We build battery storage cabinets in which single cables link the modules, and our installers must fit and service those links quickly. We need a single-pole right-angle energy storage connector: one half bolted to the module's panel, and one on the cable.

1. Volume is 100,000 pairs a year, at €5 a pair or less.
2. It carries 120 A continuously at 1,000 V DC and loses 3 W at most. It is joined and parted only with the current off.
3. The cable has 25 mm² of fine copper strands, up to 6.8 mm across, and an unscreened jacket of 8.7 to 10.2 mm. Installers crimp it on site.
4. The steel panel is 1.5 mm thick, with a 17 mm hole and four M3 blind nuts, flush in front, on a 20 mm square. Nuts and screw ends stand up to 4 mm behind it; the screw heads are 3 mm high. The bolted half gets 32 mm square.
5. Inside, it takes a copper bar up to 20 mm wide and 3 mm thick with a 6.4 mm hole, under an M6 nut at 3 N·m. There is 28 mm of depth behind the panel's outer face.
6. Outside, it stands out 35 mm at most, and the cable leaves within 60 mm of the hole's centre. The plugged-in cable can be turned to point any way along the panel.
7. It locks by itself, holds 100 N straight off the panel, goes on with 75 N or less and releases without tools at 20 N or less.
8. With the halves apart, a 12 mm test finger touches nothing live at the mating faces. Inside the module, live metal keeps 8 mm clearance and 14 mm creepage to the panel. Plastics are UL 94 V-0.
9. This is the negative pole. A later positive version must not mate with it.
10. Joined, it is sealed to IP67, from −40 to 125 °C.
11. The maker is a plastics moulder with a turned-parts shop. Its lathes take 16 mm bar, and it has no brazing or welding line.

**Design reasoning**

**What the brief comes down to**

1. Loss sets the contact. At 120 A, 3 W allows 3 / 120² = 0.21 milliohm from cable to bar. Copper throughout and few joints are the way there.
2. Depth sets the layout. Socket, corner and cable must share 35 mm in front of the panel.
3. The cable turns while the lock holds. The lock and the seal between the halves must therefore be round about the contact's axis.

**Turning the corner in 30 mm**

4. A copper tube pressed flat at one end makes the lug, and a turned socket stands on its flat. I compare two other corners:
   - A tube bent at 1.5 diameters needs a radius of about 14 mm. The socket would start 14 mm on the panel side of the cable's axis. On the flat it starts 2.35 mm on the far side. The bend adds over 16 mm, which makes 46 mm in all.
   - A one-piece contact is an L of about 49 by 20 mm. That doesn't come from 16 mm bar, and milling it from a block works against the €5.
5. The tube is 9.5 mm outside and 7.1 mm inside, so the 6.8 mm strands enter. Its section is π/4 × (9.5² − 7.1²) = 31 mm². The flat is two walls thick, 2.4 mm, and 14.2 mm wide.
6. With no brazing line, the socket's shank is riveted in the flat. The elbow housing is then moulded over both, so the plastic holds the corner and keeps loads off the rivet.

**A contact that stays springy when hot**

7. The panel half carries a 6 mm copper pin, in one piece with its M6 stud. That saves a joint.
8. Slots cut in the copper socket would give springs for nothing, but copper relaxes at 125 °C. A separate cage of beryllium copper does the springing. Its twelve fingers close to 5.75 mm, so the pin bends each by about 0.125 mm.
9. The socket's rim is rolled in to 6.2 mm. It keeps the cage in, and it guides the pin so that a side load doesn't crush the fingers.

**Locking a plug that turns**

10. A bayonet needs no moving latch, but it opens by turning, and here the cable turns. A spring-loaded side button carries a tooth into a groove that runs right round the receptacle's tube.
11. The tooth overlaps the tube's lip by 9.2 − 7.9 = 1.3 mm. It lies at 40° to the button's travel, so it is clear after 1.3 / cos 40° = 1.7 mm. The stroke is 2.2 mm.
12. The button and its ridge stand 0.65 mm proud. Pressed only flush, it still leaves 1.3 − 0.65 × cos 40° = 0.8 mm of catch.
13. The underside of the flange stands 6 mm from the plug's head. The 3 mm screw heads leave 3 mm, so the plug turns over them.

**Keeping the poles apart**

14. A nose of insulation turns freely on the socket. Its four keys enter any of twelve keyways in the receptacle, and pointed ends steer them in. The nose then stands still while the plug turns.
15. Five keys at 72° don't fit keyways at 30°, so a positive plug with five is refused. Its own receptacle gets ten keyways at 36°, which refuse four keys at 90°. Neither is in the model yet, and those keyways must be no wider than these. Keys and lands begin to meet 12.1 mm before home and jam within their two 1.5 mm points, at 9.1 mm or more. The pin reaches the socket's rim only at 8.6 mm. A wrong plug should stop before metal meets. Keys and lands overlap by about 0.8 mm where they first meet. With a sealing bore of 13 mm it would be 0.3 mm, too little to rely on at 1,000 V, so the bore is 14 mm and the keys are 13.3 mm across.

**Fingers, dirt and water**

16. The nose reaches 4.2 mm beyond the socket. A plastic tip stands 3.7 mm in front of the pin, because the 14 mm mouth lets a finger in further than a narrower one.
17. Behind the panel, a plain boss would give 1.0 + 1.1 + 11.5 = 13.6 mm of creepage to an overhanging bar, which is short of 14. Three ribs bring it to about 19 mm without using more depth.
18. The mating seal is an O-ring squeezed radially, (1.5 − 1.2) / 1.5 = 20%. A face seal would lose squeeze as the latch takes up its play.
19. The cable seal is a sleeve over the crimp barrel. Screwing the tail cap home drives a cone over its end and closes it on the jacket. The barrel stands 15 mm out of the housing for the crimping tool, and the cap covers it afterwards. One seal doesn't serve every jacket: an end of 12.5 mm, which closes on 8.7 mm, would swell to about 13.3 mm on a 10.2 mm jacket, and the cone's mouth is 12.8 mm. Jackets over 9.4 mm therefore get a second seal with an end of 11.5 mm. It lies in the box and has another colour.
20. Seals are silicone, which stays soft at −40 °C and stands 125 °C.

**How each family is made**

- Housings, latch, tail cap and thrust ring: injection moulded in glass-filled V-0 polyamide 6. Slides form the grooves, and the cap's core unscrews. Walls need draft.
- Nose and pin tip: unfilled V-0 polyamide 6, because they snap into place.
- Pin and socket: turned from copper bar and silvered. The widest diameter, the pin's collar, is 12 mm.
- Lug: cut from annealed tube so that it crimps, pressed flat, pierced and silvered.
- Cage: stamped from hard strip, wrapped and silvered.
- Gasket and both cable seals: compression moulded, each in its own mould.
- Return spring: coiled from stainless wire.
- Bought: silicone O-rings of 11.5 × 1.5 and 13.2 × 1.8 mm.

**Order of assembly**

1. Mould the receptacle housing over the pin. Snap in the tip and stretch the gasket over the boss, beads toward the flange.
2. Put the cage in the socket and roll in the rim.
3. Rivet the socket to the lug and mould the elbow housing over them.
4. Grease the latch's ramp and slot. Push in spring and latch until the barb catches.
5. Fit the mating O-ring and snap on the nose.
6. Fit the tail O-ring. Put thrust ring and cable seal in the cap and screw it on.
7. Join the halves and tug. Pack them with the seal for thick jackets.

On site, the installer unscrews the cap, changes the seal if the jacket is over 9.4 mm, slides cap, ring and seal on the cable, crimps it, and screws the cap home.

**Check against the brief**

1. Volume and €5: the tooling suits 100,000 a year. Price not costed, so the €5 stays open until the parts are quoted; the tube lug, snaps and moulded-in contacts serve it.
2. 120 A and 3 W: to be tested. I estimate 0.175 milliohm, or 2.5 W when new. If that holds at 20 °C, it could reach the 0.21 limit some 50 K higher, as copper gains about 0.4% per kelvin. The hot loss must be worked out, and copper added if it is over 3 W. The pin narrows to 15.7 mm² for 1.5 mm at the groove for its tip.
3. Cable: strands and jacket pass, with a 7.1 mm bore and a 10.4 mm cap hole. Each seal enters the cone's 12.8 mm mouth: the first swells to about 12.6 mm on a 9.4 mm jacket, the second to about 12.3 mm on 10.2 mm. Closing the cap on the thickest jacket is still to be tested, as the cone leaves the seal's tip only 0.3 mm there and the rubber must give way lengthwise. If it won't close, those jackets need a third seal. Grip is to be tested. On the thinnest jacket it is weak, at an estimated 35 N. Just over 9.4 mm it is weaker still: the cone presses the second seal over about 1.6 mm of its length, against 2.4 mm for the first seal on 8.7 mm, which gives about 35 × 1.6 / 2.4 × 9.4 / 8.7 = 25 N. A harder pull goes into the crimp and the moulded-in lug; the crimp's strength is to be tested too.
4. Panel: met. The flange is 29 mm square of the 32 mm given, and the boss is 16.5 mm in the 17 mm hole.
5. Bar and stud: depth met at 25 of 28 mm. The 6 mm stud enters the bar's 6.4 mm hole and leaves 10.5 − 3 = 7.5 mm for the nut. At 3 N·m the pull is about 3 / (0.2 × 0.006) = 2,500 N, or 127 MPa in the 5 mm neck. Twist adds to that, and hot copper relaxes: torque, and the clamping left after heat, to be tested.
6. Room outside: met, at 30 of 35 mm and 54 of 60 mm. The cable turns through 360°.
7. Lock and forces: to be tested. With all play taken up the tooth bears on an estimated 3.4 mm², or 29 MPa at 100 N. Estimates are under 50 N to join and 4 to 9 N to release. The ramp relies on its grease, as it could jam dry. Joining must be tried with aged grease; if it jams, the tooth must lie closer to the button's travel. The button is the only lock.
8. Insulation: clearance is 9.0 mm to the blind nuts and creepage about 19 mm, both met against 8 and 14 mm. Withstand voltage is to be tested. The finger test is to be done, with about 3 mm of air expected. Parted halves don't keep the 8 and 14 mm at their mating faces; the buyer must be asked whether voltage may stay on them. The plastics are V-0 grades.
9. Poles: to be tested. The key count refuses a wrong plug. If two keys, 1.1 mm wide, take a push of 75 N on their 0.8 mm of overlap, they bear about 75 / (2 × 1.1 × 0.8) = 43 MPa. A harder push must be tried.
10. IP67 and temperature: to be tested. The pin has no seal of its own, so a parted receptacle isn't IP67.
11. Maker's limits: met, with turned parts of 12 mm at most, where the lathes take 16 mm bar, and a riveted joint. Stamping, spring coiling, silvering and silicone moulding need outside shops.

design.py (build123d, millimetres) builds the pieces and their assembly, and ends with product, the parts list, where each made piece names the folder of its shop programs. Its other words: bodies: what moves as one, the first standing still; joins: how the copies of a body hold; joints: a tree, each at 0 in the pose drawn; after: joints that move first; holds_by: the pair that keeps a setting, or hand, or load; flexible: thin and springy; stops: copies that meet at the end of a range; springs: their two ends; order: each copy with the way it comes from, and how far; show: about six seconds of the product at work; stands: false if it is held, hung or bolted down; mounted: what a wall, door or bench holds; set: formed after fitting; comes_out: pulls right out; yearly: how many are made in a year; spec: the ratings, loads, sizes and flows of such a product; tools: tool points with their payload.

FILE: design.py
"""Right-angle energy storage connector, 120 A, 1000 V: panel receptacle with stud, and cable plug, mated."""
from math import cos, pi, radians, sin, tan

from build123d import *


DRAFT = 0.6
PLAY = 0.15
DRILL_POINT = tan(radians(20)) / 2  # height of a 140 degree point, in diameters
ON_BASE = (Align.CENTER, Align.CENTER, Align.MIN)

# Receptacle housing; heights from its mouth
TUBE_D, TUBE_L, LIP_H, LIP_LEAD, GROOVE_D, GROOVE_TOP = 18.4, 13.5, 3.2, 2.8, 15.6, 5.8
FLANGE_W, FLANGE_T, FLANGE_R = 29, 4.5, 3
FLANGE_TOP = TUBE_L + FLANGE_T
HOLE_PITCH, HOLE_D = 20, 3.4  # M3 clearance, ISO 273
BOSS_D, NECK_D, BOSS_FOOT, BOSS_TOP = 16.5, 14.3, 20.5, 32
RIBS, RIB_FIRST, RIB_PITCH, RIB_H = 3, 22.3, 3, 1.5
MOUTH_D, MOUTH_LEAD, MOUTH_L, CAVITY_D, CAVITY_L = 14, 0.8, 2.9, 11.5, 17.4  # behind the mouth's lead-in
KEYWAYS, KEYWAY_R = 12, 6.8  # their number codes the pole: a positive plug's five keys don't enter
LAND_W, LAND_FROM, POINT_L = 1.3, 4.3, 1.5
GASKET_W, GASKET_T, GASKET_R, GASKET_HOLE, GASKET_SUNK = 27, 2, 2.2, 4, 1.6
BEAD_D, BEAD_W, BEAD_H = 20, 1.6, 0.9  # under the gasket, which fills 85% of its recess when clamped

# Pin; heights from its front end
PIN_D, PIN_SUNK, PIN_L = 6, 4, 15
KNURL_D, KNURL_TO, ANCHOR_D = 8.8, 20, 7  # moulded in: the knurl takes the nut's torque, the groove behind it push and pull
COLLAR_D, COLLAR_FLATS, COLLAR_FROM = 12, 9, 22.5
COLLAR_TOP = BOSS_TOP - PIN_SUNK + 0.5  # proud of the boss, so that the nut clamps on copper only
STUD_D, STUD_END = 6, COLLAR_TOP + 10.5  # M6 x 1, ISO 261; its nut is tightened to 3 Nm
RELIEF_D, RELIEF_W, RELIEF_R = 5, 1.8, 0.5
TIP_D, TIP_H, PIN_LEAD = 5.5, 3.7, 0.5
PEG_D, PEG_HOLE_L, CATCH_D, CATCH_FROM, CATCH_W = 3.2, 6, 4, 4, 1.5  # hole and groove for the tip's barbs

# Elbow housing; heights from the floor, lengths from the pin's axis toward the cable
HEAD_W, HEAD_H, BACK, BACK_R = 22, 19.5, 2, 3
SIDE, CABLE_Z = HEAD_W / 2, 9.5
CORNER, SHOULDER, THREAD_FROM, TAIL_END = 16.5, 20.5, 23, 29.5
TAIL_D, TAIL_PITCH, TAIL_GROOVE_D = 16, 1.5, 13.6  # M16 x 1.5, ISO 261
WELL_D, WELL_FLOOR = 18.8, 12
SPIGOT_D, SPIGOT_H, LEDGE_H = 11.6, 3, 1  # the mating seal's groove lies between the ledge and the nose's foot
GRIPS = [(13, -1), (9.8, -1), (6.5, 14.5)]  # height of each groove, and where it ends
GRIP_W, GRIP_DEEP = 1.2, 0.6
CORING_DEEP, CORING_RIBS = 2.5, 6  # pockets in the well's floor
TAIL = Plane((0, 0, CABLE_Z), x_dir=(1, 0, 0), z_dir=(0, -1, 0))

# Latch; x along its travel, y and z from the middle of its section
LATCH_Y, LATCH_Z, LATCH_W, LATCH_H, LATCH_PLAY = -11.1, 14.8, 7.4, 5.4, 0.1
LATCH_TAIL, BUTTON_FACE, STROKE = -7.5, 11.4, 2.2
TOOTH_R, TOOTH_ANGLE, TOOTH_REACH, RAMP = 7.9, 40, 2.2, 20  # lip and tooth share the ramp's angle
TOOTH_Z = WELL_FLOOR + LIP_H + PLAY - LATCH_Z
ARM_W, ARM_T, ARM_ROOT, ARM_END, BARB_H = 2, 0.8, -0.5, 7.5, 0.9
ARM_Y = (ARM_W - LATCH_W) / 2
SPRING_D, SPRING_WIRE, SPRING_L, SPRING_FREE, SPRING_Y = 3.2, 0.45, 7.7, 9.7, -0.9
SLOT_END = LATCH_TAIL - STROKE

# Crimp lug, a tube with one end pressed flat; lengths from the pin's axis toward the cable
BARREL_D, BARREL_BORE, LUG_END = 9.5, 7.1, 44.5
PAD_T = BARREL_D - BARREL_BORE
PAD_W = pi * (BARREL_D + BARREL_BORE) / 4 + PAD_T / 2
PAD_FRONT, PAD_END, BARREL_FROM = 4.8, 11, 22.4
PAD_TOP = CABLE_Z - BARREL_D / 2 + PAD_T

# Socket, cage and nose; heights on the socket from the well's floor
SOCKET_D, SOCKET_NECK_D, SOCKET_BORE, SOCKET_FLOOR, SOCKET_L = 9.3, 9, 7.2, -2.4, 11.8
SOCKET_BASE = PAD_TOP - WELL_FLOOR
RIVET_D, RIVET_HEAD_D, RIVET_HEAD_H = 5, 7.5, 1.2  # the housing grips the pad and the knurled base, and so keeps loads off it
SHANK_D = RIVET_D - 0.1  # before riveting
SHANK_END = SOCKET_BASE - PAD_T - RIVET_HEAD_H * (RIVET_HEAD_D / SHANK_D) ** 2
RIM_T, RIM_H, RIM_IN, RIM_CONE = 0.5, 0.8, 0.5, 1.8  # the rolled rim guides the pin, so that a side load doesn't crush the fingers
SNAP_D, SNAP_FROM, SNAP_W, HOOK_W = 8.5, 5, 2, 3
BARS, STRIP_T, CAGE_L, BAND, SLOT_W, CAGE_BEND = 12, 0.25, 14, 1.2, 0.5, 0.5
FOOT, WAIST, KNEE, WAIST_D = 0.6, 8.9, 12.4, 5.75  # heights of a finger's three bends
CAGE_D = SOCKET_BORE + 0.08  # over the corners: it springs against the bore
CAGE_FLAT = (CAGE_D / 2 - STRIP_T - CAGE_BEND) * cos(radians(180 / BARS)) + CAGE_BEND
NOSE_D, NOSE_L, NOSE_Z, KEY_R, KEY_W = 11.2, 13.8, WELL_FLOOR + SPIGOT_H, KEYWAY_R - PLAY, 1.1
GUARD_L = 4  # insulation in front of the socket, which keeps 3 mm of air to a test finger
NOSE_BORE, HOOK_TOP = SOCKET_D + 0.25, SNAP_FROM + SNAP_W - SPIGOT_H - PLAY
HOOKS = Plane.XZ.rotated((0, 0, 45))

# Tail cap; lengths from its mouth
CAP_D, CAP_END_D, CAP_L, CAP_FLOOR, CABLE_HOLE = 19, 17, 33.5, 31.5, 10.4
CAP_TAPER, NOTCH_ANGLE, CUFF_D, CUFF_L = (23, 27.5), 40, 18.4, 2.3
CAP_MOUTH, CAP_THREAD, CAP_BORE = 16.4, (3, 10), 14
FLUTE_GROUPS, FLUTES, FLUTE_STEP, FLUTE_CLOCK = 5, 4, 10, 74
RING_D, RING_H, CONE_MOUTH, CONE_ANGLE = 13.8, 4, 12.8, 15
GATE_FLAT, GATE_Z = 6.5, 2.5
SEAL_D, SEAL_BORE = 13.8, 9.2  # for unscreened 25 mm2 cable with a jacket of 8.7 to 10.2
SEAL_END_D, SEAL_LIP_D = 12.5, 14.9  # the cap's bore seals and slips on the narrow lip
THIN_END_D = 11.5  # of the second seal: on jackets over 9.4 only a thinner end enters the cone
WEDGE, SEAL_SQUEEZE = 3.7, 0.9  # screwing the cap home drives the cone so far over the seal, and shortens the seal so much
SEAL_L = SHOULDER + CAP_FLOOR - RING_H + WEDGE - TAIL_END + SEAL_SQUEEZE
SEAL_SHOULDER = SEAL_L - WEDGE - 1.2


def turned(*points, about=Plane.XY, mode=Mode.ADD):
    """Revolves an outline of (radius, height) points about a plane's normal."""
    with BuildSketch(about.location * Plane.XZ.location) as outline:
        Polygon(*points, align=None)
    return revolve(outline.sketch, Axis(about.origin, about.z_dir), mode=mode)


def drawn(plane, length, *points, mode=Mode.ADD):
    """Extrudes an outline evenly to both sides of its plane."""
    with BuildSketch(plane) as outline:
        Polygon(*points, align=None)
    return extrude(outline.sketch, length / 2, both=True, mode=mode)


def mirrored(points):
    return [*points, *[(-x, y) for x, y in reversed(points)]]


def pointed(point, shoulder, root, width):
    """A rib's outline: it widens from a point to its shoulder, and by its draft from there to its root."""
    return [(0, point), *mirrored([(width / 2, shoulder), (width / 2 + abs(root - shoulder) * tan(radians(DRAFT)), root)])]


def make_receptacle_housing():
    recess = FLANGE_TOP - GASKET_SUNK
    with BuildPart() as part:
        with BuildSketch(Plane.XY.offset(FLANGE_TOP)):
            RectangleRounded(FLANGE_W, FLANGE_W, FLANGE_R)
        extrude(amount=-FLANGE_T, taper=1)
        fillet(part.edges().group_by(Axis.Z)[0], 0.4)
        with BuildSketch(Plane.XY.offset(recess)):
            RectangleRounded(GASKET_W + 0.2, GASKET_W + 0.2, GASKET_R)
        extrude(amount=GASKET_SUNK, mode=Mode.SUBTRACT)
        # Tube with the latch groove, and the boss with its creepage ribs
        turned((0, 0), (TUBE_D / 2 - LIP_LEAD * tan(radians(RAMP)), 0), (TUBE_D / 2, LIP_LEAD), (TUBE_D / 2, LIP_H), (GROOVE_D / 2, LIP_H),
               (GROOVE_D / 2, GROOVE_TOP), (TUBE_D / 2, GROOVE_TOP), (TUBE_D / 2 + 0.15, TUBE_L), (BOSS_D / 2 + 0.05, recess),
               (BOSS_D / 2, BOSS_FOOT), (NECK_D / 2, BOSS_FOOT), (NECK_D / 2 - 0.2, BOSS_TOP), (0, BOSS_TOP))
        with Locations(*[(0, 0, RIB_FIRST + i * RIB_PITCH) for i in range(RIBS)]):
            Cylinder(BOSS_D / 2, RIB_H, align=ON_BASE)
        rims = part.edges().filter_by(GeomType.CIRCLE).filter_by(lambda e: abs(e.radius - BOSS_D / 2) < 0.01)
        fillet(rims + part.edges().group_by(Axis.Z)[-1] + part.edges().group_by(Axis.Z)[0], 0.3)
        fillet(part.edges().filter_by(GeomType.CIRCLE).filter_by(lambda e: abs(e.radius - GROOVE_D / 2) < 0.01), 0.2)
        fillet(part.edges().filter_by_position(Axis.Z, TUBE_L - 0.01, TUBE_L + 0.01).sort_by(SortBy.LENGTH)[-1], 0.6)
        for plane in (Plane.XZ, Plane.YZ):  # gussets
            drawn(plane, 1.4, *mirrored([(TUBE_D / 2 - 0.1, TUBE_L - 5.5), (TUBE_D / 2 + 2, TUBE_L)]))
        # Sealing bore and room for the nose; the lands between the keyways begin in edges
        turned((0, 0), (MOUTH_D / 2 + 0.45, 0), (MOUTH_D / 2, MOUTH_LEAD), (MOUTH_D / 2 - 0.02, MOUTH_L), (KEYWAY_R, MOUTH_L + 0.4),
               (KEYWAY_R - 0.14, CAVITY_L), (0, CAVITY_L), mode=Mode.SUBTRACT)
        with BuildPart():
            for i in range(KEYWAYS // 2):
                drawn(Plane.XZ.rotated((0, 0, (i + 0.5) * 360 / KEYWAYS)), MOUTH_D, *pointed(LAND_FROM, LAND_FROM + POINT_L, CAVITY_L, LAND_W))
            Cone(CAVITY_D / 2 + 0.04, CAVITY_D / 2 - 0.14, CAVITY_L, align=ON_BASE, mode=Mode.SUBTRACT)
        with Locations((0, 0, FLANGE_TOP)), GridLocations(HOLE_PITCH, HOLE_PITCH, 2, 2):
            Hole(HOLE_D / 2)
        add(Pos(0, 0, PIN_SUNK) * make_pin(), mode=Mode.SUBTRACT)
    return part.part


def make_pin():
    r, knurl, stud, neck = PIN_D / 2, KNURL_D / 2, STUD_D / 2, RELIEF_D / 2
    with BuildPart() as part:
        turned((0, 0), (TIP_D / 2, 0), (r, PIN_LEAD), (r, PIN_L), (knurl, PIN_L), (knurl, KNURL_TO), (ANCHOR_D / 2, KNURL_TO),
               (ANCHOR_D / 2, COLLAR_FROM), (COLLAR_D / 2, COLLAR_FROM), (COLLAR_D / 2, COLLAR_TOP), (stud, COLLAR_TOP), (stud, STUD_END),
               (0, STUD_END))
        chamfer(part.edges().group_by(Axis.Z)[-1], 0.6)
        with BuildSketch(Plane.XZ):  # rounded relief, as strong as the thread's core
            with Locations((neck, COLLAR_TOP)):
                RectangleRounded(RELIEF_W, RELIEF_W, RELIEF_R, align=Align.MIN)
        revolve(axis=Axis.Z, mode=Mode.SUBTRACT)
        with Locations((0, 0, COLLAR_FROM)), GridLocations(COLLAR_FLATS + 4, 0, 2, 1):
            Box(4, COLLAR_D, COLLAR_TOP - COLLAR_FROM, align=ON_BASE, mode=Mode.SUBTRACT)
        turned((0, 0), (PEG_D / 2, 0), (PEG_D / 2, PEG_HOLE_L), (0, PEG_HOLE_L + PEG_D * DRILL_POINT), mode=Mode.SUBTRACT)
        with Locations((0, 0, CATCH_FROM)):
            Cylinder(CATCH_D / 2, CATCH_W, align=ON_BASE, mode=Mode.SUBTRACT)
    return part.part


def make_pin_tip():
    r, peg, barb, catch = TIP_D / 2, PEG_D / 2 - 0.05, CATCH_D / 2 - 0.1, CATCH_FROM + 0.2
    end = CATCH_FROM + CATCH_W
    with BuildPart() as part:
        turned((0, -TIP_H), (r - 0.1, -TIP_H), (r, 0), (peg, 0), (peg, catch), (barb, catch), (barb, catch + 0.2), (peg - 0.25, end), (0, end))
        fillet(part.edges().group_by(Axis.Z)[0], 0.5)
        with BuildSketch():  # a slit and two flats leave a pair of barbed arms
            Rectangle(TIP_D, 1.2)
            with GridLocations(4, 0, 2, 1):
                Rectangle(2, TIP_D)
        extrude(amount=end, mode=Mode.SUBTRACT)
    return part.part


def make_gasket():
    bead, w = BEAD_D / 2, BEAD_W / 2
    with BuildPart() as part:
        with BuildSketch(Plane.XY.offset(BEAD_H)):
            RectangleRounded(GASKET_W, GASKET_W, GASKET_R)
            Circle(BOSS_D / 2 - 0.3, mode=Mode.SUBTRACT)
        extrude(amount=GASKET_T - BEAD_H)
        # Beads round the panel's hole and round each screw take the squeeze
        turned((bead - w + 0.2, 0), (bead + w - 0.2, 0), (bead + w + 0.2, BEAD_H), (bead - w - 0.2, BEAD_H))
        with GridLocations(HOLE_PITCH, HOLE_PITCH, 2, 2):
            Cone(GASKET_HOLE / 2 + 0.8, GASKET_HOLE / 2 + 1.1, BEAD_H, align=ON_BASE)
            Hole(GASKET_HOLE / 2)
    return part.part


def head_outline(inset=0):
    """The head seen along the pin: round in front, straight back to the shoulder."""
    with BuildSketch() as outline:
        Circle(SIDE - inset)
        Rectangle(HEAD_W - 2 * inset, SHOULDER, align=(Align.CENTER, Align.MAX))
    return outline.sketch


def well_room():
    """The well for the receptacle's tube, round the stepped spigot that carries the mating seal."""
    ledge, wall, low, seat = MOUTH_D / 2 - PLAY, WELL_D / 2, WELL_FLOOR - CORING_DEEP, WELL_FLOOR + LEDGE_H
    with BuildPart() as room:
        turned((0, NOSE_Z), (SPIGOT_D / 2, NOSE_Z), (SPIGOT_D / 2, seat), (ledge, seat), (ledge + 0.05, low), (wall - 0.1, low),
               (wall, HEAD_H - 0.5), (wall + 0.25, HEAD_H), (0, HEAD_H))
        for i in range(CORING_RIBS // 2):  # the tube bottoms on the ribs between the pockets
            drawn(Plane.XZ.rotated((0, 0, i * 360 / CORING_RIBS)), HEAD_W, *mirrored([(1, low), (0.9, WELL_FLOOR)]), mode=Mode.SUBTRACT)
    return room.part


def contact_room():
    """What the riveted lug and socket take up in the housing, which is moulded over them."""
    with BuildPart() as room:
        add([on_tail(0) * lug_body(), Pos(0, 0, WELL_FLOOR) * make_socket()])
        with Locations((0, 0, WELL_FLOOR + SOCKET_FLOOR)):
            Cylinder(SNAP_D / 2, SNAP_FROM - SOCKET_FLOOR, align=ON_BASE)
    return room.part


def latch_room():
    """The latch's slot, the channel for its hook, and the finger recess."""
    with BuildPart() as room:
        floor = Plane((SLOT_END, LATCH_Y, LATCH_Z), x_dir=(0, 1, 0), z_dir=(1, 0, 0))
        w, h, low = LATCH_W / 2 + LATCH_PLAY, LATCH_H / 2 + LATCH_PLAY, TOOTH_Z - PLAY
        with BuildSketch(floor):
            Polygon((-w, -h), (w, -h), (w, low), (w + TOOTH_REACH, low), (w + TOOTH_REACH, h), (-w, h), align=None)
        extrude(amount=SIDE - SLOT_END, taper=-DRAFT)
        with BuildSketch(Plane.YZ.offset(SIDE - 1.2)):
            with Locations((-10.2, 14.3)):
                RectangleRounded(11.8, 8.2, 1.3)
        extrude(amount=1.2, taper=-5)
    return room.part


def make_elbow_housing():
    with BuildPart() as part:
        extrude(Pos(0, 0, BACK) * head_outline(), HEAD_H - BACK)
        fillet(part.edges().group_by(Axis.Z)[0].sort_by(Axis.Y)[1:], BACK_R)
        drawn(Plane.YZ, HEAD_W, (-SHOULDER, 0), (-CORNER, 0), (-CORNER + 5, 5), (-SHOULDER, 5))
        # A cone takes off the shoulder's corners
        turned((SIDE - 0.2, SHOULDER), (SIDE + 4.5, CORNER - 0.5), (SIDE + 4.5, SHOULDER), about=TAIL, mode=Mode.SUBTRACT)
        fillet(part.faces().sort_by(Axis.Z)[-1].edges(), 0.4)
        turned((0, SHOULDER), (TAIL_GROOVE_D / 2, SHOULDER), (TAIL_GROOVE_D / 2, THREAD_FROM), (TAIL_D / 2, THREAD_FROM),
               (TAIL_D / 2, TAIL_END - 0.8), (TAIL_D / 2 - 0.8, TAIL_END), (0, TAIL_END), about=TAIL)
        # Grip grooves
        for z, end in GRIPS:
            with BuildSketch(Plane.XY.offset(z)):
                with Locations((0, -end)):
                    Rectangle(2 * HEAD_W, 2 * HEAD_W, align=(Align.CENTER, Align.MIN))
                add(head_outline(GRIP_DEEP), mode=Mode.SUBTRACT)
            extrude(amount=GRIP_W / 2, both=True, mode=Mode.SUBTRACT)
        # Sunk panel with a small plate and a bar, opposite the button
        with BuildSketch(Plane.YZ.offset(-SIDE)):
            with Locations((-7.5, 13)):
                RectangleRounded(11, 9.5, 1.2)
            with Locations((-5.7, 11.3)):
                RectangleRounded(5, 3.5, 0.5, mode=Mode.SUBTRACT)
            with Locations((-7.5, 15)):
                SlotOverall(4.5, 1.2, mode=Mode.SUBTRACT)
        extrude(amount=0.3, mode=Mode.SUBTRACT)
        # Two shallow pockets, and the window in which the latch's barb runs
        with BuildSketch(Plane.XY.offset(HEAD_H)):
            with Locations((0, -11.5)), GridLocations(9.4, 0, 2, 1):
                RectangleRounded(7.8, 9, 1.5)
            Circle(SIDE, mode=Mode.SUBTRACT)
        extrude(amount=-0.4, mode=Mode.SUBTRACT)
        with Locations((ARM_END, LATCH_Y + ARM_Y, LATCH_Z + LATCH_H / 2)):
            Box(STROKE + 2.4, ARM_W + 0.8, 3, align=(Align.MAX, Align.CENTER, Align.MIN), mode=Mode.SUBTRACT)
        add([well_room(), latch_room(), contact_room()], mode=Mode.SUBTRACT)
    return part.part


def make_latch():
    w, h = LATCH_W / 2, LATCH_H / 2
    across = Vector(-cos(radians(TOOTH_ANGLE)), -sin(radians(TOOTH_ANGLE)))
    tooth = Plane((0, -LATCH_Y, 0), x_dir=across, z_dir=across.cross(Vector(0, 0, 1)))
    clear, land = TUBE_D / 2 + 0.25, TOOTH_Z + 0.2
    with BuildPart() as part:
        with BuildSketch(Plane.YZ.offset(LATCH_TAIL)):
            Rectangle(LATCH_W, LATCH_H)
        extrude(amount=BUTTON_FACE - LATCH_TAIL, taper=-DRAFT)  # it tapers as its slot does
        fillet(part.edges().group_by(Axis.X)[-1], 0.6)
        with Locations((BUTTON_FACE, w - 1.6, 0)):  # finger ridge
            Box(0.5, 0.7, LATCH_H - 1.8)
        with Locations((LATCH_TAIL, w, TOOTH_Z)):  # hook
            Box(4, TOOTH_REACH, h - TOOTH_Z, align=Align.MIN)
        with BuildPart(mode=Mode.SUBTRACT):  # room for the tube over the stroke, less the ramped tooth
            with BuildSketch():
                with Locations((STROKE / 2, -LATCH_Y)):
                    SlotCenterToCenter(STROKE, 2 * clear)
            extrude(amount=LATCH_H, both=True)
            drawn(tooth, 12, (TOOTH_R, TOOTH_Z), (12, TOOTH_Z), (12, h), (TOOTH_R + (h - land) * tan(radians(RAMP)), h), (TOOTH_R, land),
                  mode=Mode.SUBTRACT)
        # Spring arm with the barb that keeps the latch in
        with Locations((ARM_ROOT, -w - 1, -LATCH_H)):
            Box(ARM_END - ARM_ROOT + 1, ARM_W + 2, 2 * LATCH_H, align=Align.MIN, mode=Mode.SUBTRACT)
        with Locations((ARM_END + 1.35, 0, -LATCH_H)):  # the button is hollow from below
            Box(2.7, LATCH_W - 2.6, LATCH_H + TOOTH_Z, align=ON_BASE, mode=Mode.SUBTRACT)
        drawn(Plane.XZ.offset(-ARM_Y), ARM_W, (ARM_ROOT, h - ARM_T), (ARM_END, h - ARM_T), (ARM_END, h + BARB_H),
              (ARM_END - 0.4, h + BARB_H), (ARM_END - 2.2, h), (ARM_ROOT, h))
        with BuildSketch(Plane.YZ.offset(SLOT_END + SPRING_L)):
            with Locations((SPRING_Y, 0)):
                Circle(SPRING_D / 2 + PLAY)
        extrude(amount=-SPRING_L, taper=-DRAFT, mode=Mode.SUBTRACT)
    return part.part


def make_spring():
    with BuildPart() as part:
        Cylinder(SPRING_D / 2, SPRING_L, align=ON_BASE)
        Hole(SPRING_D / 2 - SPRING_WIRE)
    return part.part


def lug_body(wall=0):
    """The lug's outside, or with a wall its bore, which runs out in the pad's seam."""
    d = BARREL_D - 2 * wall
    with BuildPart() as body:
        with BuildSketch(Plane.XY.offset(PAD_END)):
            with Locations((0, (PAD_T - BARREL_D) / 2)):
                RectangleRounded(PAD_W - 2 * wall, max(PAD_T - 2 * wall, 0.15), 0.05)
        with BuildSketch(Plane.XY.offset(BARREL_FROM)):
            RectangleRounded(d + 0.05, d + 0.05, d / 2)
        loft(ruled=True)
        with Locations((0, 0, BARREL_FROM)):
            Cylinder(d / 2, LUG_END - BARREL_FROM, align=ON_BASE)
        if not wall:
            extrude(body.faces().sort_by(Axis.Z)[0], PAD_FRONT + PAD_END)
    return body.part


def make_crimp_lug():
    with BuildPart() as part:
        add(lug_body())
        add(lug_body(PAD_T / 2), mode=Mode.SUBTRACT)
        chamfer(part.edges().group_by(Axis.Z)[-1], 0.2)
        with Locations(Plane.XZ):
            Hole(RIVET_D / 2)
    return part.part


def make_socket(blank=False):
    """Its rim is rolled in over the cage, and its shank is upset in the lug's hole and riveted over."""
    r, neck, bore, snap_top, under = SOCKET_D / 2, SOCKET_NECK_D / 2, SOCKET_BORE / 2, SNAP_FROM + SNAP_W, SOCKET_BASE - PAD_T
    rim_in = 0 if blank else RIM_IN
    shank = [(0, SHANK_END), (SHANK_D / 2 - 0.3, SHANK_END), (SHANK_D / 2, SHANK_END + 0.3), (SHANK_D / 2, SOCKET_BASE)]
    rivet = [(0, under - RIVET_HEAD_H), (RIVET_HEAD_D / 2 - 0.3, under - RIVET_HEAD_H), (RIVET_HEAD_D / 2, under - 0.3), (RIVET_HEAD_D / 2, under),
             (RIVET_D / 2, under), (RIVET_D / 2, SOCKET_BASE)]
    with BuildPart() as part:
        turned(*(shank if blank else rivet), (neck, SOCKET_BASE), (neck, SPIGOT_H), (r, SPIGOT_H), (r, SNAP_FROM), (SNAP_D / 2, SNAP_FROM),
               (SNAP_D / 2, snap_top), (r, snap_top), (r, SOCKET_L - RIM_CONE), (bore + RIM_T, SOCKET_L), (bore + RIM_T - rim_in, SOCKET_L + RIM_H),
               (bore - rim_in, SOCKET_L + RIM_H), (bore, SOCKET_L), (bore, SOCKET_FLOOR), (0, SOCKET_FLOOR))
    return part.part


def make_cage():
    """Strip wrapped to a polygon: a band, and spring fingers that bow in to a waist narrower than the pin."""
    facet = 2 * (CAGE_FLAT - CAGE_BEND) * tan(radians(180 / BARS))
    inside = [(CAGE_FLAT, 0), (CAGE_FLAT, FOOT), (WAIST_D / 2, WAIST), (CAGE_FLAT, KNEE), (CAGE_FLAT, CAGE_L - BAND)]
    with BuildPart() as part:
        with BuildSketch(Plane.XY.offset(CAGE_L - BAND)) as band:
            RegularPolygon(CAGE_FLAT + STRIP_T, BARS, major_radius=False, rotation=180 / BARS)
            fillet(band.vertices(), CAGE_BEND + STRIP_T)
            offset(amount=-STRIP_T, mode=Mode.SUBTRACT)
            with PolarLocations(CAGE_FLAT, 1, 180 + 180 / BARS):  # seam
                Rectangle(2, SLOT_W, mode=Mode.SUBTRACT)
        extrude(amount=BAND)
        for i in range(BARS):  # their feet slide on the socket's wall in place of a second band
            drawn(Plane.XZ.rotated((0, 0, i * 360 / BARS)), facet - 0.2, *inside, *[(r + STRIP_T, z) for r, z in reversed(inside)])
    return part.part


def hook_windows():
    """The room from the square backs of the nose's two hooks out through its face."""
    with BuildPart() as room:
        drawn(HOOKS, NOSE_D, *mirrored([(HOOK_W / 2, HOOK_TOP), (HOOK_W / 2 + 0.3, NOSE_L - GUARD_L), (HOOK_W / 2 + 0.35, NOSE_L)]))
        Cone(NOSE_BORE / 2 - 0.03, NOSE_BORE / 2 + 0.1, NOSE_L, align=ON_BASE, mode=Mode.INTERSECT)
    return room.part


def make_nose():
    r, bore, hole, hook = NOSE_D / 2, NOSE_BORE / 2, PIN_D / 2 + 0.1, SNAP_D / 2 + 0.05
    with BuildPart() as part:
        for plane in (Plane.XZ, Plane.YZ):  # four keys, whose points turn the nose into the nearest keyways
            drawn(plane, MOUTH_D, *pointed(NOSE_L - 0.4, NOSE_L - 0.4 - POINT_L, 0, KEY_W))
        Cone(KEY_R, KEY_R - 0.14, NOSE_L, align=ON_BASE, mode=Mode.INTERSECT)
        turned((0, 0), (KEY_R + 0.02, 0), (KEY_R, 1), (r, 1), (r - 0.13, NOSE_L - 0.3), (r - 0.3, NOSE_L), (0, NOSE_L))
        turned((0, 0), (bore + 0.15, 0), (bore + 0.03, 0.3), (bore - 0.06, NOSE_L - GUARD_L), (hole, NOSE_L - GUARD_L),
               (hole + 0.04, NOSE_L - 0.3), (hole + 0.3, NOSE_L), (0, NOSE_L), mode=Mode.SUBTRACT)
        with BuildPart():  # the wall springs oval as two ramped hooks ride into the socket's groove
            turned((bore + 0.1, HOOK_TOP - 1.7), (bore + 0.1, HOOK_TOP), (hook, HOOK_TOP), (hook, HOOK_TOP - 0.6))
            drawn(HOOKS, NOSE_D, *mirrored([(HOOK_W / 2 - 0.1, 0), (HOOK_W / 2, HOOK_TOP)]), mode=Mode.INTERSECT)
        add(hook_windows(), mode=Mode.SUBTRACT)
    return part.part


def make_tail_cap():
    r, end, mouth, bore, hole = CAP_D / 2, CAP_END_D / 2, CAP_MOUTH / 2, CAP_BORE / 2, CABLE_HOLE / 2
    with BuildPart() as part:
        turned((0, 0), (r, 0), (r - 0.25, CAP_TAPER[0]), (end + 0.1, CAP_TAPER[1]), (end, CAP_L), (0, CAP_L))
        fillet(part.edges().filter_by(GeomType.CIRCLE).sort_by(Axis.Z)[1:3], 8)
        fillet(part.edges().group_by(Axis.Z)[-1], 1.2)
        turned((CUFF_D / 2 - 0.03, 0), (r + 1, 0), (r + 1, CUFF_L), (CUFF_D / 2, CUFF_L), mode=Mode.SUBTRACT)  # plain cuff at the mouth
        with BuildSketch(Plane.XY.offset(CUFF_L)):  # grip flutes, which run out in the taper
            for i in range(FLUTES):
                with PolarLocations(r + 0.05, FLUTE_GROUPS, FLUTE_CLOCK + (i - (FLUTES - 1) / 2) * FLUTE_STEP):
                    Circle(0.45)
        extrude(amount=CAP_TAPER[1] + 0.5 - CUFF_L, taper=-DRAFT, mode=Mode.SUBTRACT)
        turned((0, 0), (mouth + 0.4, 0), (mouth, 0.6), (mouth, CAP_THREAD[0]), (TAIL_D / 2, CAP_THREAD[0]), (TAIL_D / 2, CAP_THREAD[1]),
               (bore + 0.2, CAP_THREAD[1] + 0.8), (bore, CAP_FLOOR), (hole, CAP_FLOOR), (hole, CAP_L - 0.3), (hole + 0.3, CAP_L), (0, CAP_L),
               mode=Mode.SUBTRACT)
        with Locations((0, 0, CAP_L)), PolarLocations(hole + 0.6, 1, NOTCH_ANGLE):  # notch in the rim
            Box(2.4, 1.8, 1.2, mode=Mode.SUBTRACT)
    return part.part


def make_cable_seal(thick_jacket=False):
    """Drawn as moulded; in the ring's cone its bore closes to under 8 where no cable stops it. The seal for thick jackets lies in the box."""
    r, lip, bore, barrel = SEAL_D / 2, SEAL_LIP_D / 2, SEAL_BORE / 2, BARREL_D / 2
    end = (THIN_END_D if thick_jacket else SEAL_END_D) / 2
    with BuildPart() as part:
        turned((barrel + 0.15, 0), (r, 0), (r, SEAL_SHOULDER - 2), (lip, SEAL_SHOULDER - 1.5), (lip, SEAL_SHOULDER - 1.1), (r, SEAL_SHOULDER),
               (end, SEAL_SHOULDER), (end, SEAL_L - 0.6), (end - 0.3, SEAL_L), (bore, SEAL_L), (bore, SEAL_SHOULDER - 1.4),
               (barrel + 0.05, SEAL_SHOULDER - 2.2))
    return part.part


def make_thrust_ring():
    """The cap turns on its back, and its cone closes the seal's end on the cable."""
    r, throat = RING_D / 2, CONE_MOUTH / 2 - RING_H * tan(radians(CONE_ANGLE))
    with BuildPart() as part:
        turned((CONE_MOUTH / 2, 0), (r, 0), (r + 0.03, GATE_Z), (r - 0.15, RING_H), (throat, RING_H))
        with Locations((0, GATE_FLAT, GATE_Z)):  # a flat keeps the gate's scar off the cap's bore
            Box(RING_D, 1, RING_H, align=(Align.CENTER, Align.MIN, Align.MIN), mode=Mode.SUBTRACT)
    return part.part


def make_o_ring(bore, cord):
    with BuildPart() as part:
        Torus((bore + cord) / 2, cord / 2)
    return part.part


def on_tail(length):
    return TAIL.offset(length).location


PIN_Z = WELL_FLOOR + PIN_SUNK
SPRING_AT = (LATCH_Y + SPRING_Y, LATCH_Z)

if __name__ == "__main__":
    assembly = Compound(children=[
        Location((0, 0, WELL_FLOOR)) * make_receptacle_housing(),  # Receptacle housing-1
        Location((0, 0, PIN_Z)) * make_pin(),  # Pin-1
        Location((0, 0, PIN_Z)) * make_pin_tip(),  # Pin tip-1
        Location((0, 0, WELL_FLOOR + FLANGE_TOP - GASKET_SUNK)) * make_gasket(),  # Gasket-1
        Location() * make_elbow_housing(),  # Elbow housing-1
        on_tail(0) * make_crimp_lug(),  # Crimp lug-1
        Location((0, 0, WELL_FLOOR)) * make_socket(),  # Socket-1
        Location((0, 0, WELL_FLOOR + SOCKET_FLOOR)) * make_cage(),  # Contact cage-1
        Location((0, 0, WELL_FLOOR + (LEDGE_H + SPIGOT_H) / 2)) * make_o_ring(11.5, 1.5),  # Mating O-ring-1
        Location((0, 0, NOSE_Z)) * make_nose(),  # Nose-1
        Location((0, LATCH_Y, LATCH_Z)) * make_latch(),  # Button latch-1
        Location((SLOT_END, *SPRING_AT), (0, 90, 0)) * make_spring(),  # Return spring-1
        on_tail(THREAD_FROM - 1) * make_o_ring(13.2, 1.8),  # Tail O-ring-1
        on_tail(SHOULDER) * make_tail_cap(),  # Tail cap-1
        on_tail(SHOULDER + CAP_FLOOR - RING_H) * make_thrust_ring(),  # Thrust ring-1
        on_tail(TAIL_END - SEAL_SQUEEZE) * make_cable_seal(),  # Cable seal-1
    ])

BLACK = "#1b1f24 plastic"
STIFF, TOUGH = "PA6-GF30 V0", "PA6 V0"
product = {
    "name": "Right-angle energy storage connector, 120 A",
    "yearly": 100000,
    "pieces": {
        "Receptacle housing": {"folder": "receptacle_housing", "material": STIFF, "finish": BLACK},
        "Pin": {"folder": "pin", "material": "copper ETP", "finish": "silver"},
        "Pin tip": {"folder": "pin_tip", "material": TOUGH, "finish": BLACK},
        "Gasket": {"folder": "gasket", "material": "silicone", "finish": "#f2f2f4 rubber"},
        "Elbow housing": {"folder": "elbow_housing", "material": STIFF, "finish": BLACK, "threads": [
            {"male": True, "d": TAIL_D, "pitch": TAIL_PITCH, "from": [0, -THREAD_FROM, CABLE_Z], "to": [0, -TAIL_END, CABLE_Z]}]},
        "Crimp lug": {"folder": "crimp_lug", "material": "copper ETP", "finish": "silver"},
        "Socket": {"folder": "socket", "material": "copper ETP", "finish": "silver", "set": True},
        "Contact cage": {"folder": "cage", "material": "beryllium copper", "finish": "silver", "flexible": True},
        "Mating O-ring": {"bought": "ORING 11.5x1.5", "material": "silicone", "finish": "#b8452c rubber"},
        "Nose": {"folder": "nose", "material": TOUGH, "finish": BLACK},
        "Button latch": {"folder": "latch", "material": STIFF, "finish": BLACK},
        "Return spring": {"folder": "spring", "material": "stainless steel 304", "finish": "stainless steel"},
        "Tail O-ring": {"bought": "ORING 13.2x1.8", "material": "silicone", "finish": "#b8452c rubber"},
        "Tail cap": {"folder": "tail_cap", "material": STIFF, "finish": BLACK, "threads": [
            {"male": False, "d": TAIL_D, "pitch": TAIL_PITCH, "from": [0, 0, CAP_THREAD[0]], "to": [0, 0, CAP_THREAD[1]]}]},
        "Thrust ring": {"folder": "thrust_ring", "material": STIFF, "finish": BLACK},
        "Cable seal": {"folder": "cable_seal", "material": "silicone", "finish": "#ebe7dd rubber"},
    },
    "bodies": {
        "plug": ["Elbow housing-1"],
        "latch": ["Button latch-1"],
        "nose": ["Nose-1"],
        "receptacle": ["Receptacle housing-1", "Pin-1", "Pin tip-1", "Gasket-1"],
        "cap": ["Tail cap-1", "Thrust ring-1", "Cable seal-1"],
    },
    "joins": [
        ["Receptacle housing-1", "Pin-1", "overmould"],
        ["Pin tip-1", "Pin-1", "snap"],
        ["Gasket-1", "Receptacle housing-1", "press"],  # stretched over the boss, then clamped by the panel
        ["Contact cage-1", "Socket-1", "press"],  # it springs against the bore, and the rolled rim keeps it in
        ["Cable seal-1", "Tail cap-1", "press"],  # its soft lip grips the bore; it is pushed in and out by hand
        ["Socket-1", "Crimp lug-1", "stake"],
        ["Elbow housing-1", "Crimp lug-1", "overmould"],
        ["Elbow housing-1", "Socket-1", "overmould"],
        ["Nose-1", "Socket-1", "snap"],
        ["Button latch-1", "Elbow housing-1", "snap"],  # its ramp and slot get a film of PTFE grease
    ],
    "joints": [
        {"name": "button", "type": "slide", "on": "plug", "moves": "latch", "at": [BUTTON_FACE, LATCH_Y, LATCH_Z], "axis": [-1, 0, 0],
         "range": [0, STROKE]},
        {"name": "swivel", "type": "hinge", "on": "plug", "moves": "nose", "at": [0, 0, NOSE_Z], "axis": [0, 0, 1]},
        {"name": "unplug", "type": "slide", "on": "nose", "moves": "receptacle", "at": [0, 0, PIN_Z], "axis": [0, 0, 1], "range": [0, 20],
         "after": {"button": STROKE}, "comes_out": True, "holds_by": "hand"},  # mated, the latch's tooth holds it
        {"name": "gland", "type": "screw", "on": "plug", "moves": "cap", "at": [0, -SHOULDER, CABLE_Z], "axis": [0, -1, 0], "pitch": TAIL_PITCH,
         "range": [0, 1440], "comes_out": True},
    ],
    "stops": [
        {"joint": "button", "at": 0, "between": ["Button latch-1", "Elbow housing-1"]},
        {"joint": "button", "at": STROKE, "between": ["Button latch-1", "Elbow housing-1"]},
        {"joint": "unplug", "at": 0, "between": ["Receptacle housing-1", "Elbow housing-1"]},
        {"joint": "gland", "at": 0, "between": ["Tail cap-1", "Elbow housing-1"]},
    ],
    "springs": [{"copy": "Return spring-1", "from": ["plug", [SLOT_END, *SPRING_AT]], "to": ["latch", [SLOT_END + SPRING_L, *SPRING_AT]]}],
    "order": [
        {"put": ["Crimp lug-1"]},
        {"group": "contact", "steps": [{"put": ["Contact cage-1"]}, {"put": ["Socket-1"], "from": [0, 0, -1], "travel": 20}]},
        {"put": ["@contact"], "from": [0, 0, 1], "travel": 20},
        {"put": ["Elbow housing-1"], "from": [0, 0, -1], "travel": 20},  # moulded on
        {"group": "button", "steps": [{"put": ["Button latch-1"]}, {"put": ["Return spring-1"], "from": [-1, 0, 0], "travel": 10}]},
        {"put": ["@button"], "from": [1, 0, 0], "travel": 25},
        {"put": ["Mating O-ring-1"], "from": [0, 0, 1], "travel": 20},
        {"put": ["Nose-1"], "from": [0, 0, 1], "travel": 20},
        {"put": ["Tail O-ring-1"], "from": [0, -1, 0], "travel": 30},
        {"group": "gland", "steps": [
            {"put": ["Tail cap-1"]},
            {"put": ["Thrust ring-1"], "from": [0, 1, 0], "travel": 35},
            {"put": ["Cable seal-1"], "from": [0, 1, 0], "travel": 35}]},
        {"put": ["@gland"], "from": [0, -1, 0], "travel": 30},
        {"group": "receptacle", "steps": [
            {"put": ["Pin-1"]},
            {"put": ["Receptacle housing-1"], "from": [0, 0, -1], "travel": 35},  # moulded on
            {"put": ["Pin tip-1"], "from": [0, 0, -1], "travel": 12},
            {"put": ["Gasket-1"], "from": [0, 0, 1], "travel": 30}]},
        {"put": ["@receptacle"], "from": [0, 0, 1], "travel": 20},  # its lip cams the latch aside on the way in
    ],
    "show": [
        {"move": {"swivel": 90}, "seconds": 1.2},
        {"move": {"button": STROKE}, "seconds": 0.5},
        {"move": {"unplug": 20}, "seconds": 1.3},
        {"move": {"unplug": 0}, "seconds": 1.3},
        {"move": {"button": 0}, "seconds": 0.4},
        {"move": {"swivel": 0}, "seconds": 1.2},
    ],
    "stands": False,
    "mounted": ["Receptacle housing-1"],
    "spec": {
        "volts": 1000, "amps": 120, "hz": 0, "celsius": [-40, 125], "grams": 60,
        "ka": 3,  # for 10 ms only, behind the pack's fuse
        "watts_lost": 2.9,  # the limit, at 0.2 milliohm; about 2.5 W when new
        "ip": 67,  # only when mated, on its panel and with a cable in the gland
        "mates": [["Pin-1", "stud M6"], ["Receptacle housing-1", f"holes {HOLE_PITCH}"]],
        "loads": [{"on": "Elbow housing-1", "newtons": 100, "way": [0, 0, -1], "at": [0, 0, CABLE_Z]}],
        "swap": {"pull": [0, 0, -1], "grip": "Elbow housing-1", "release": "button", "live": False, "tools": False},
    },
}
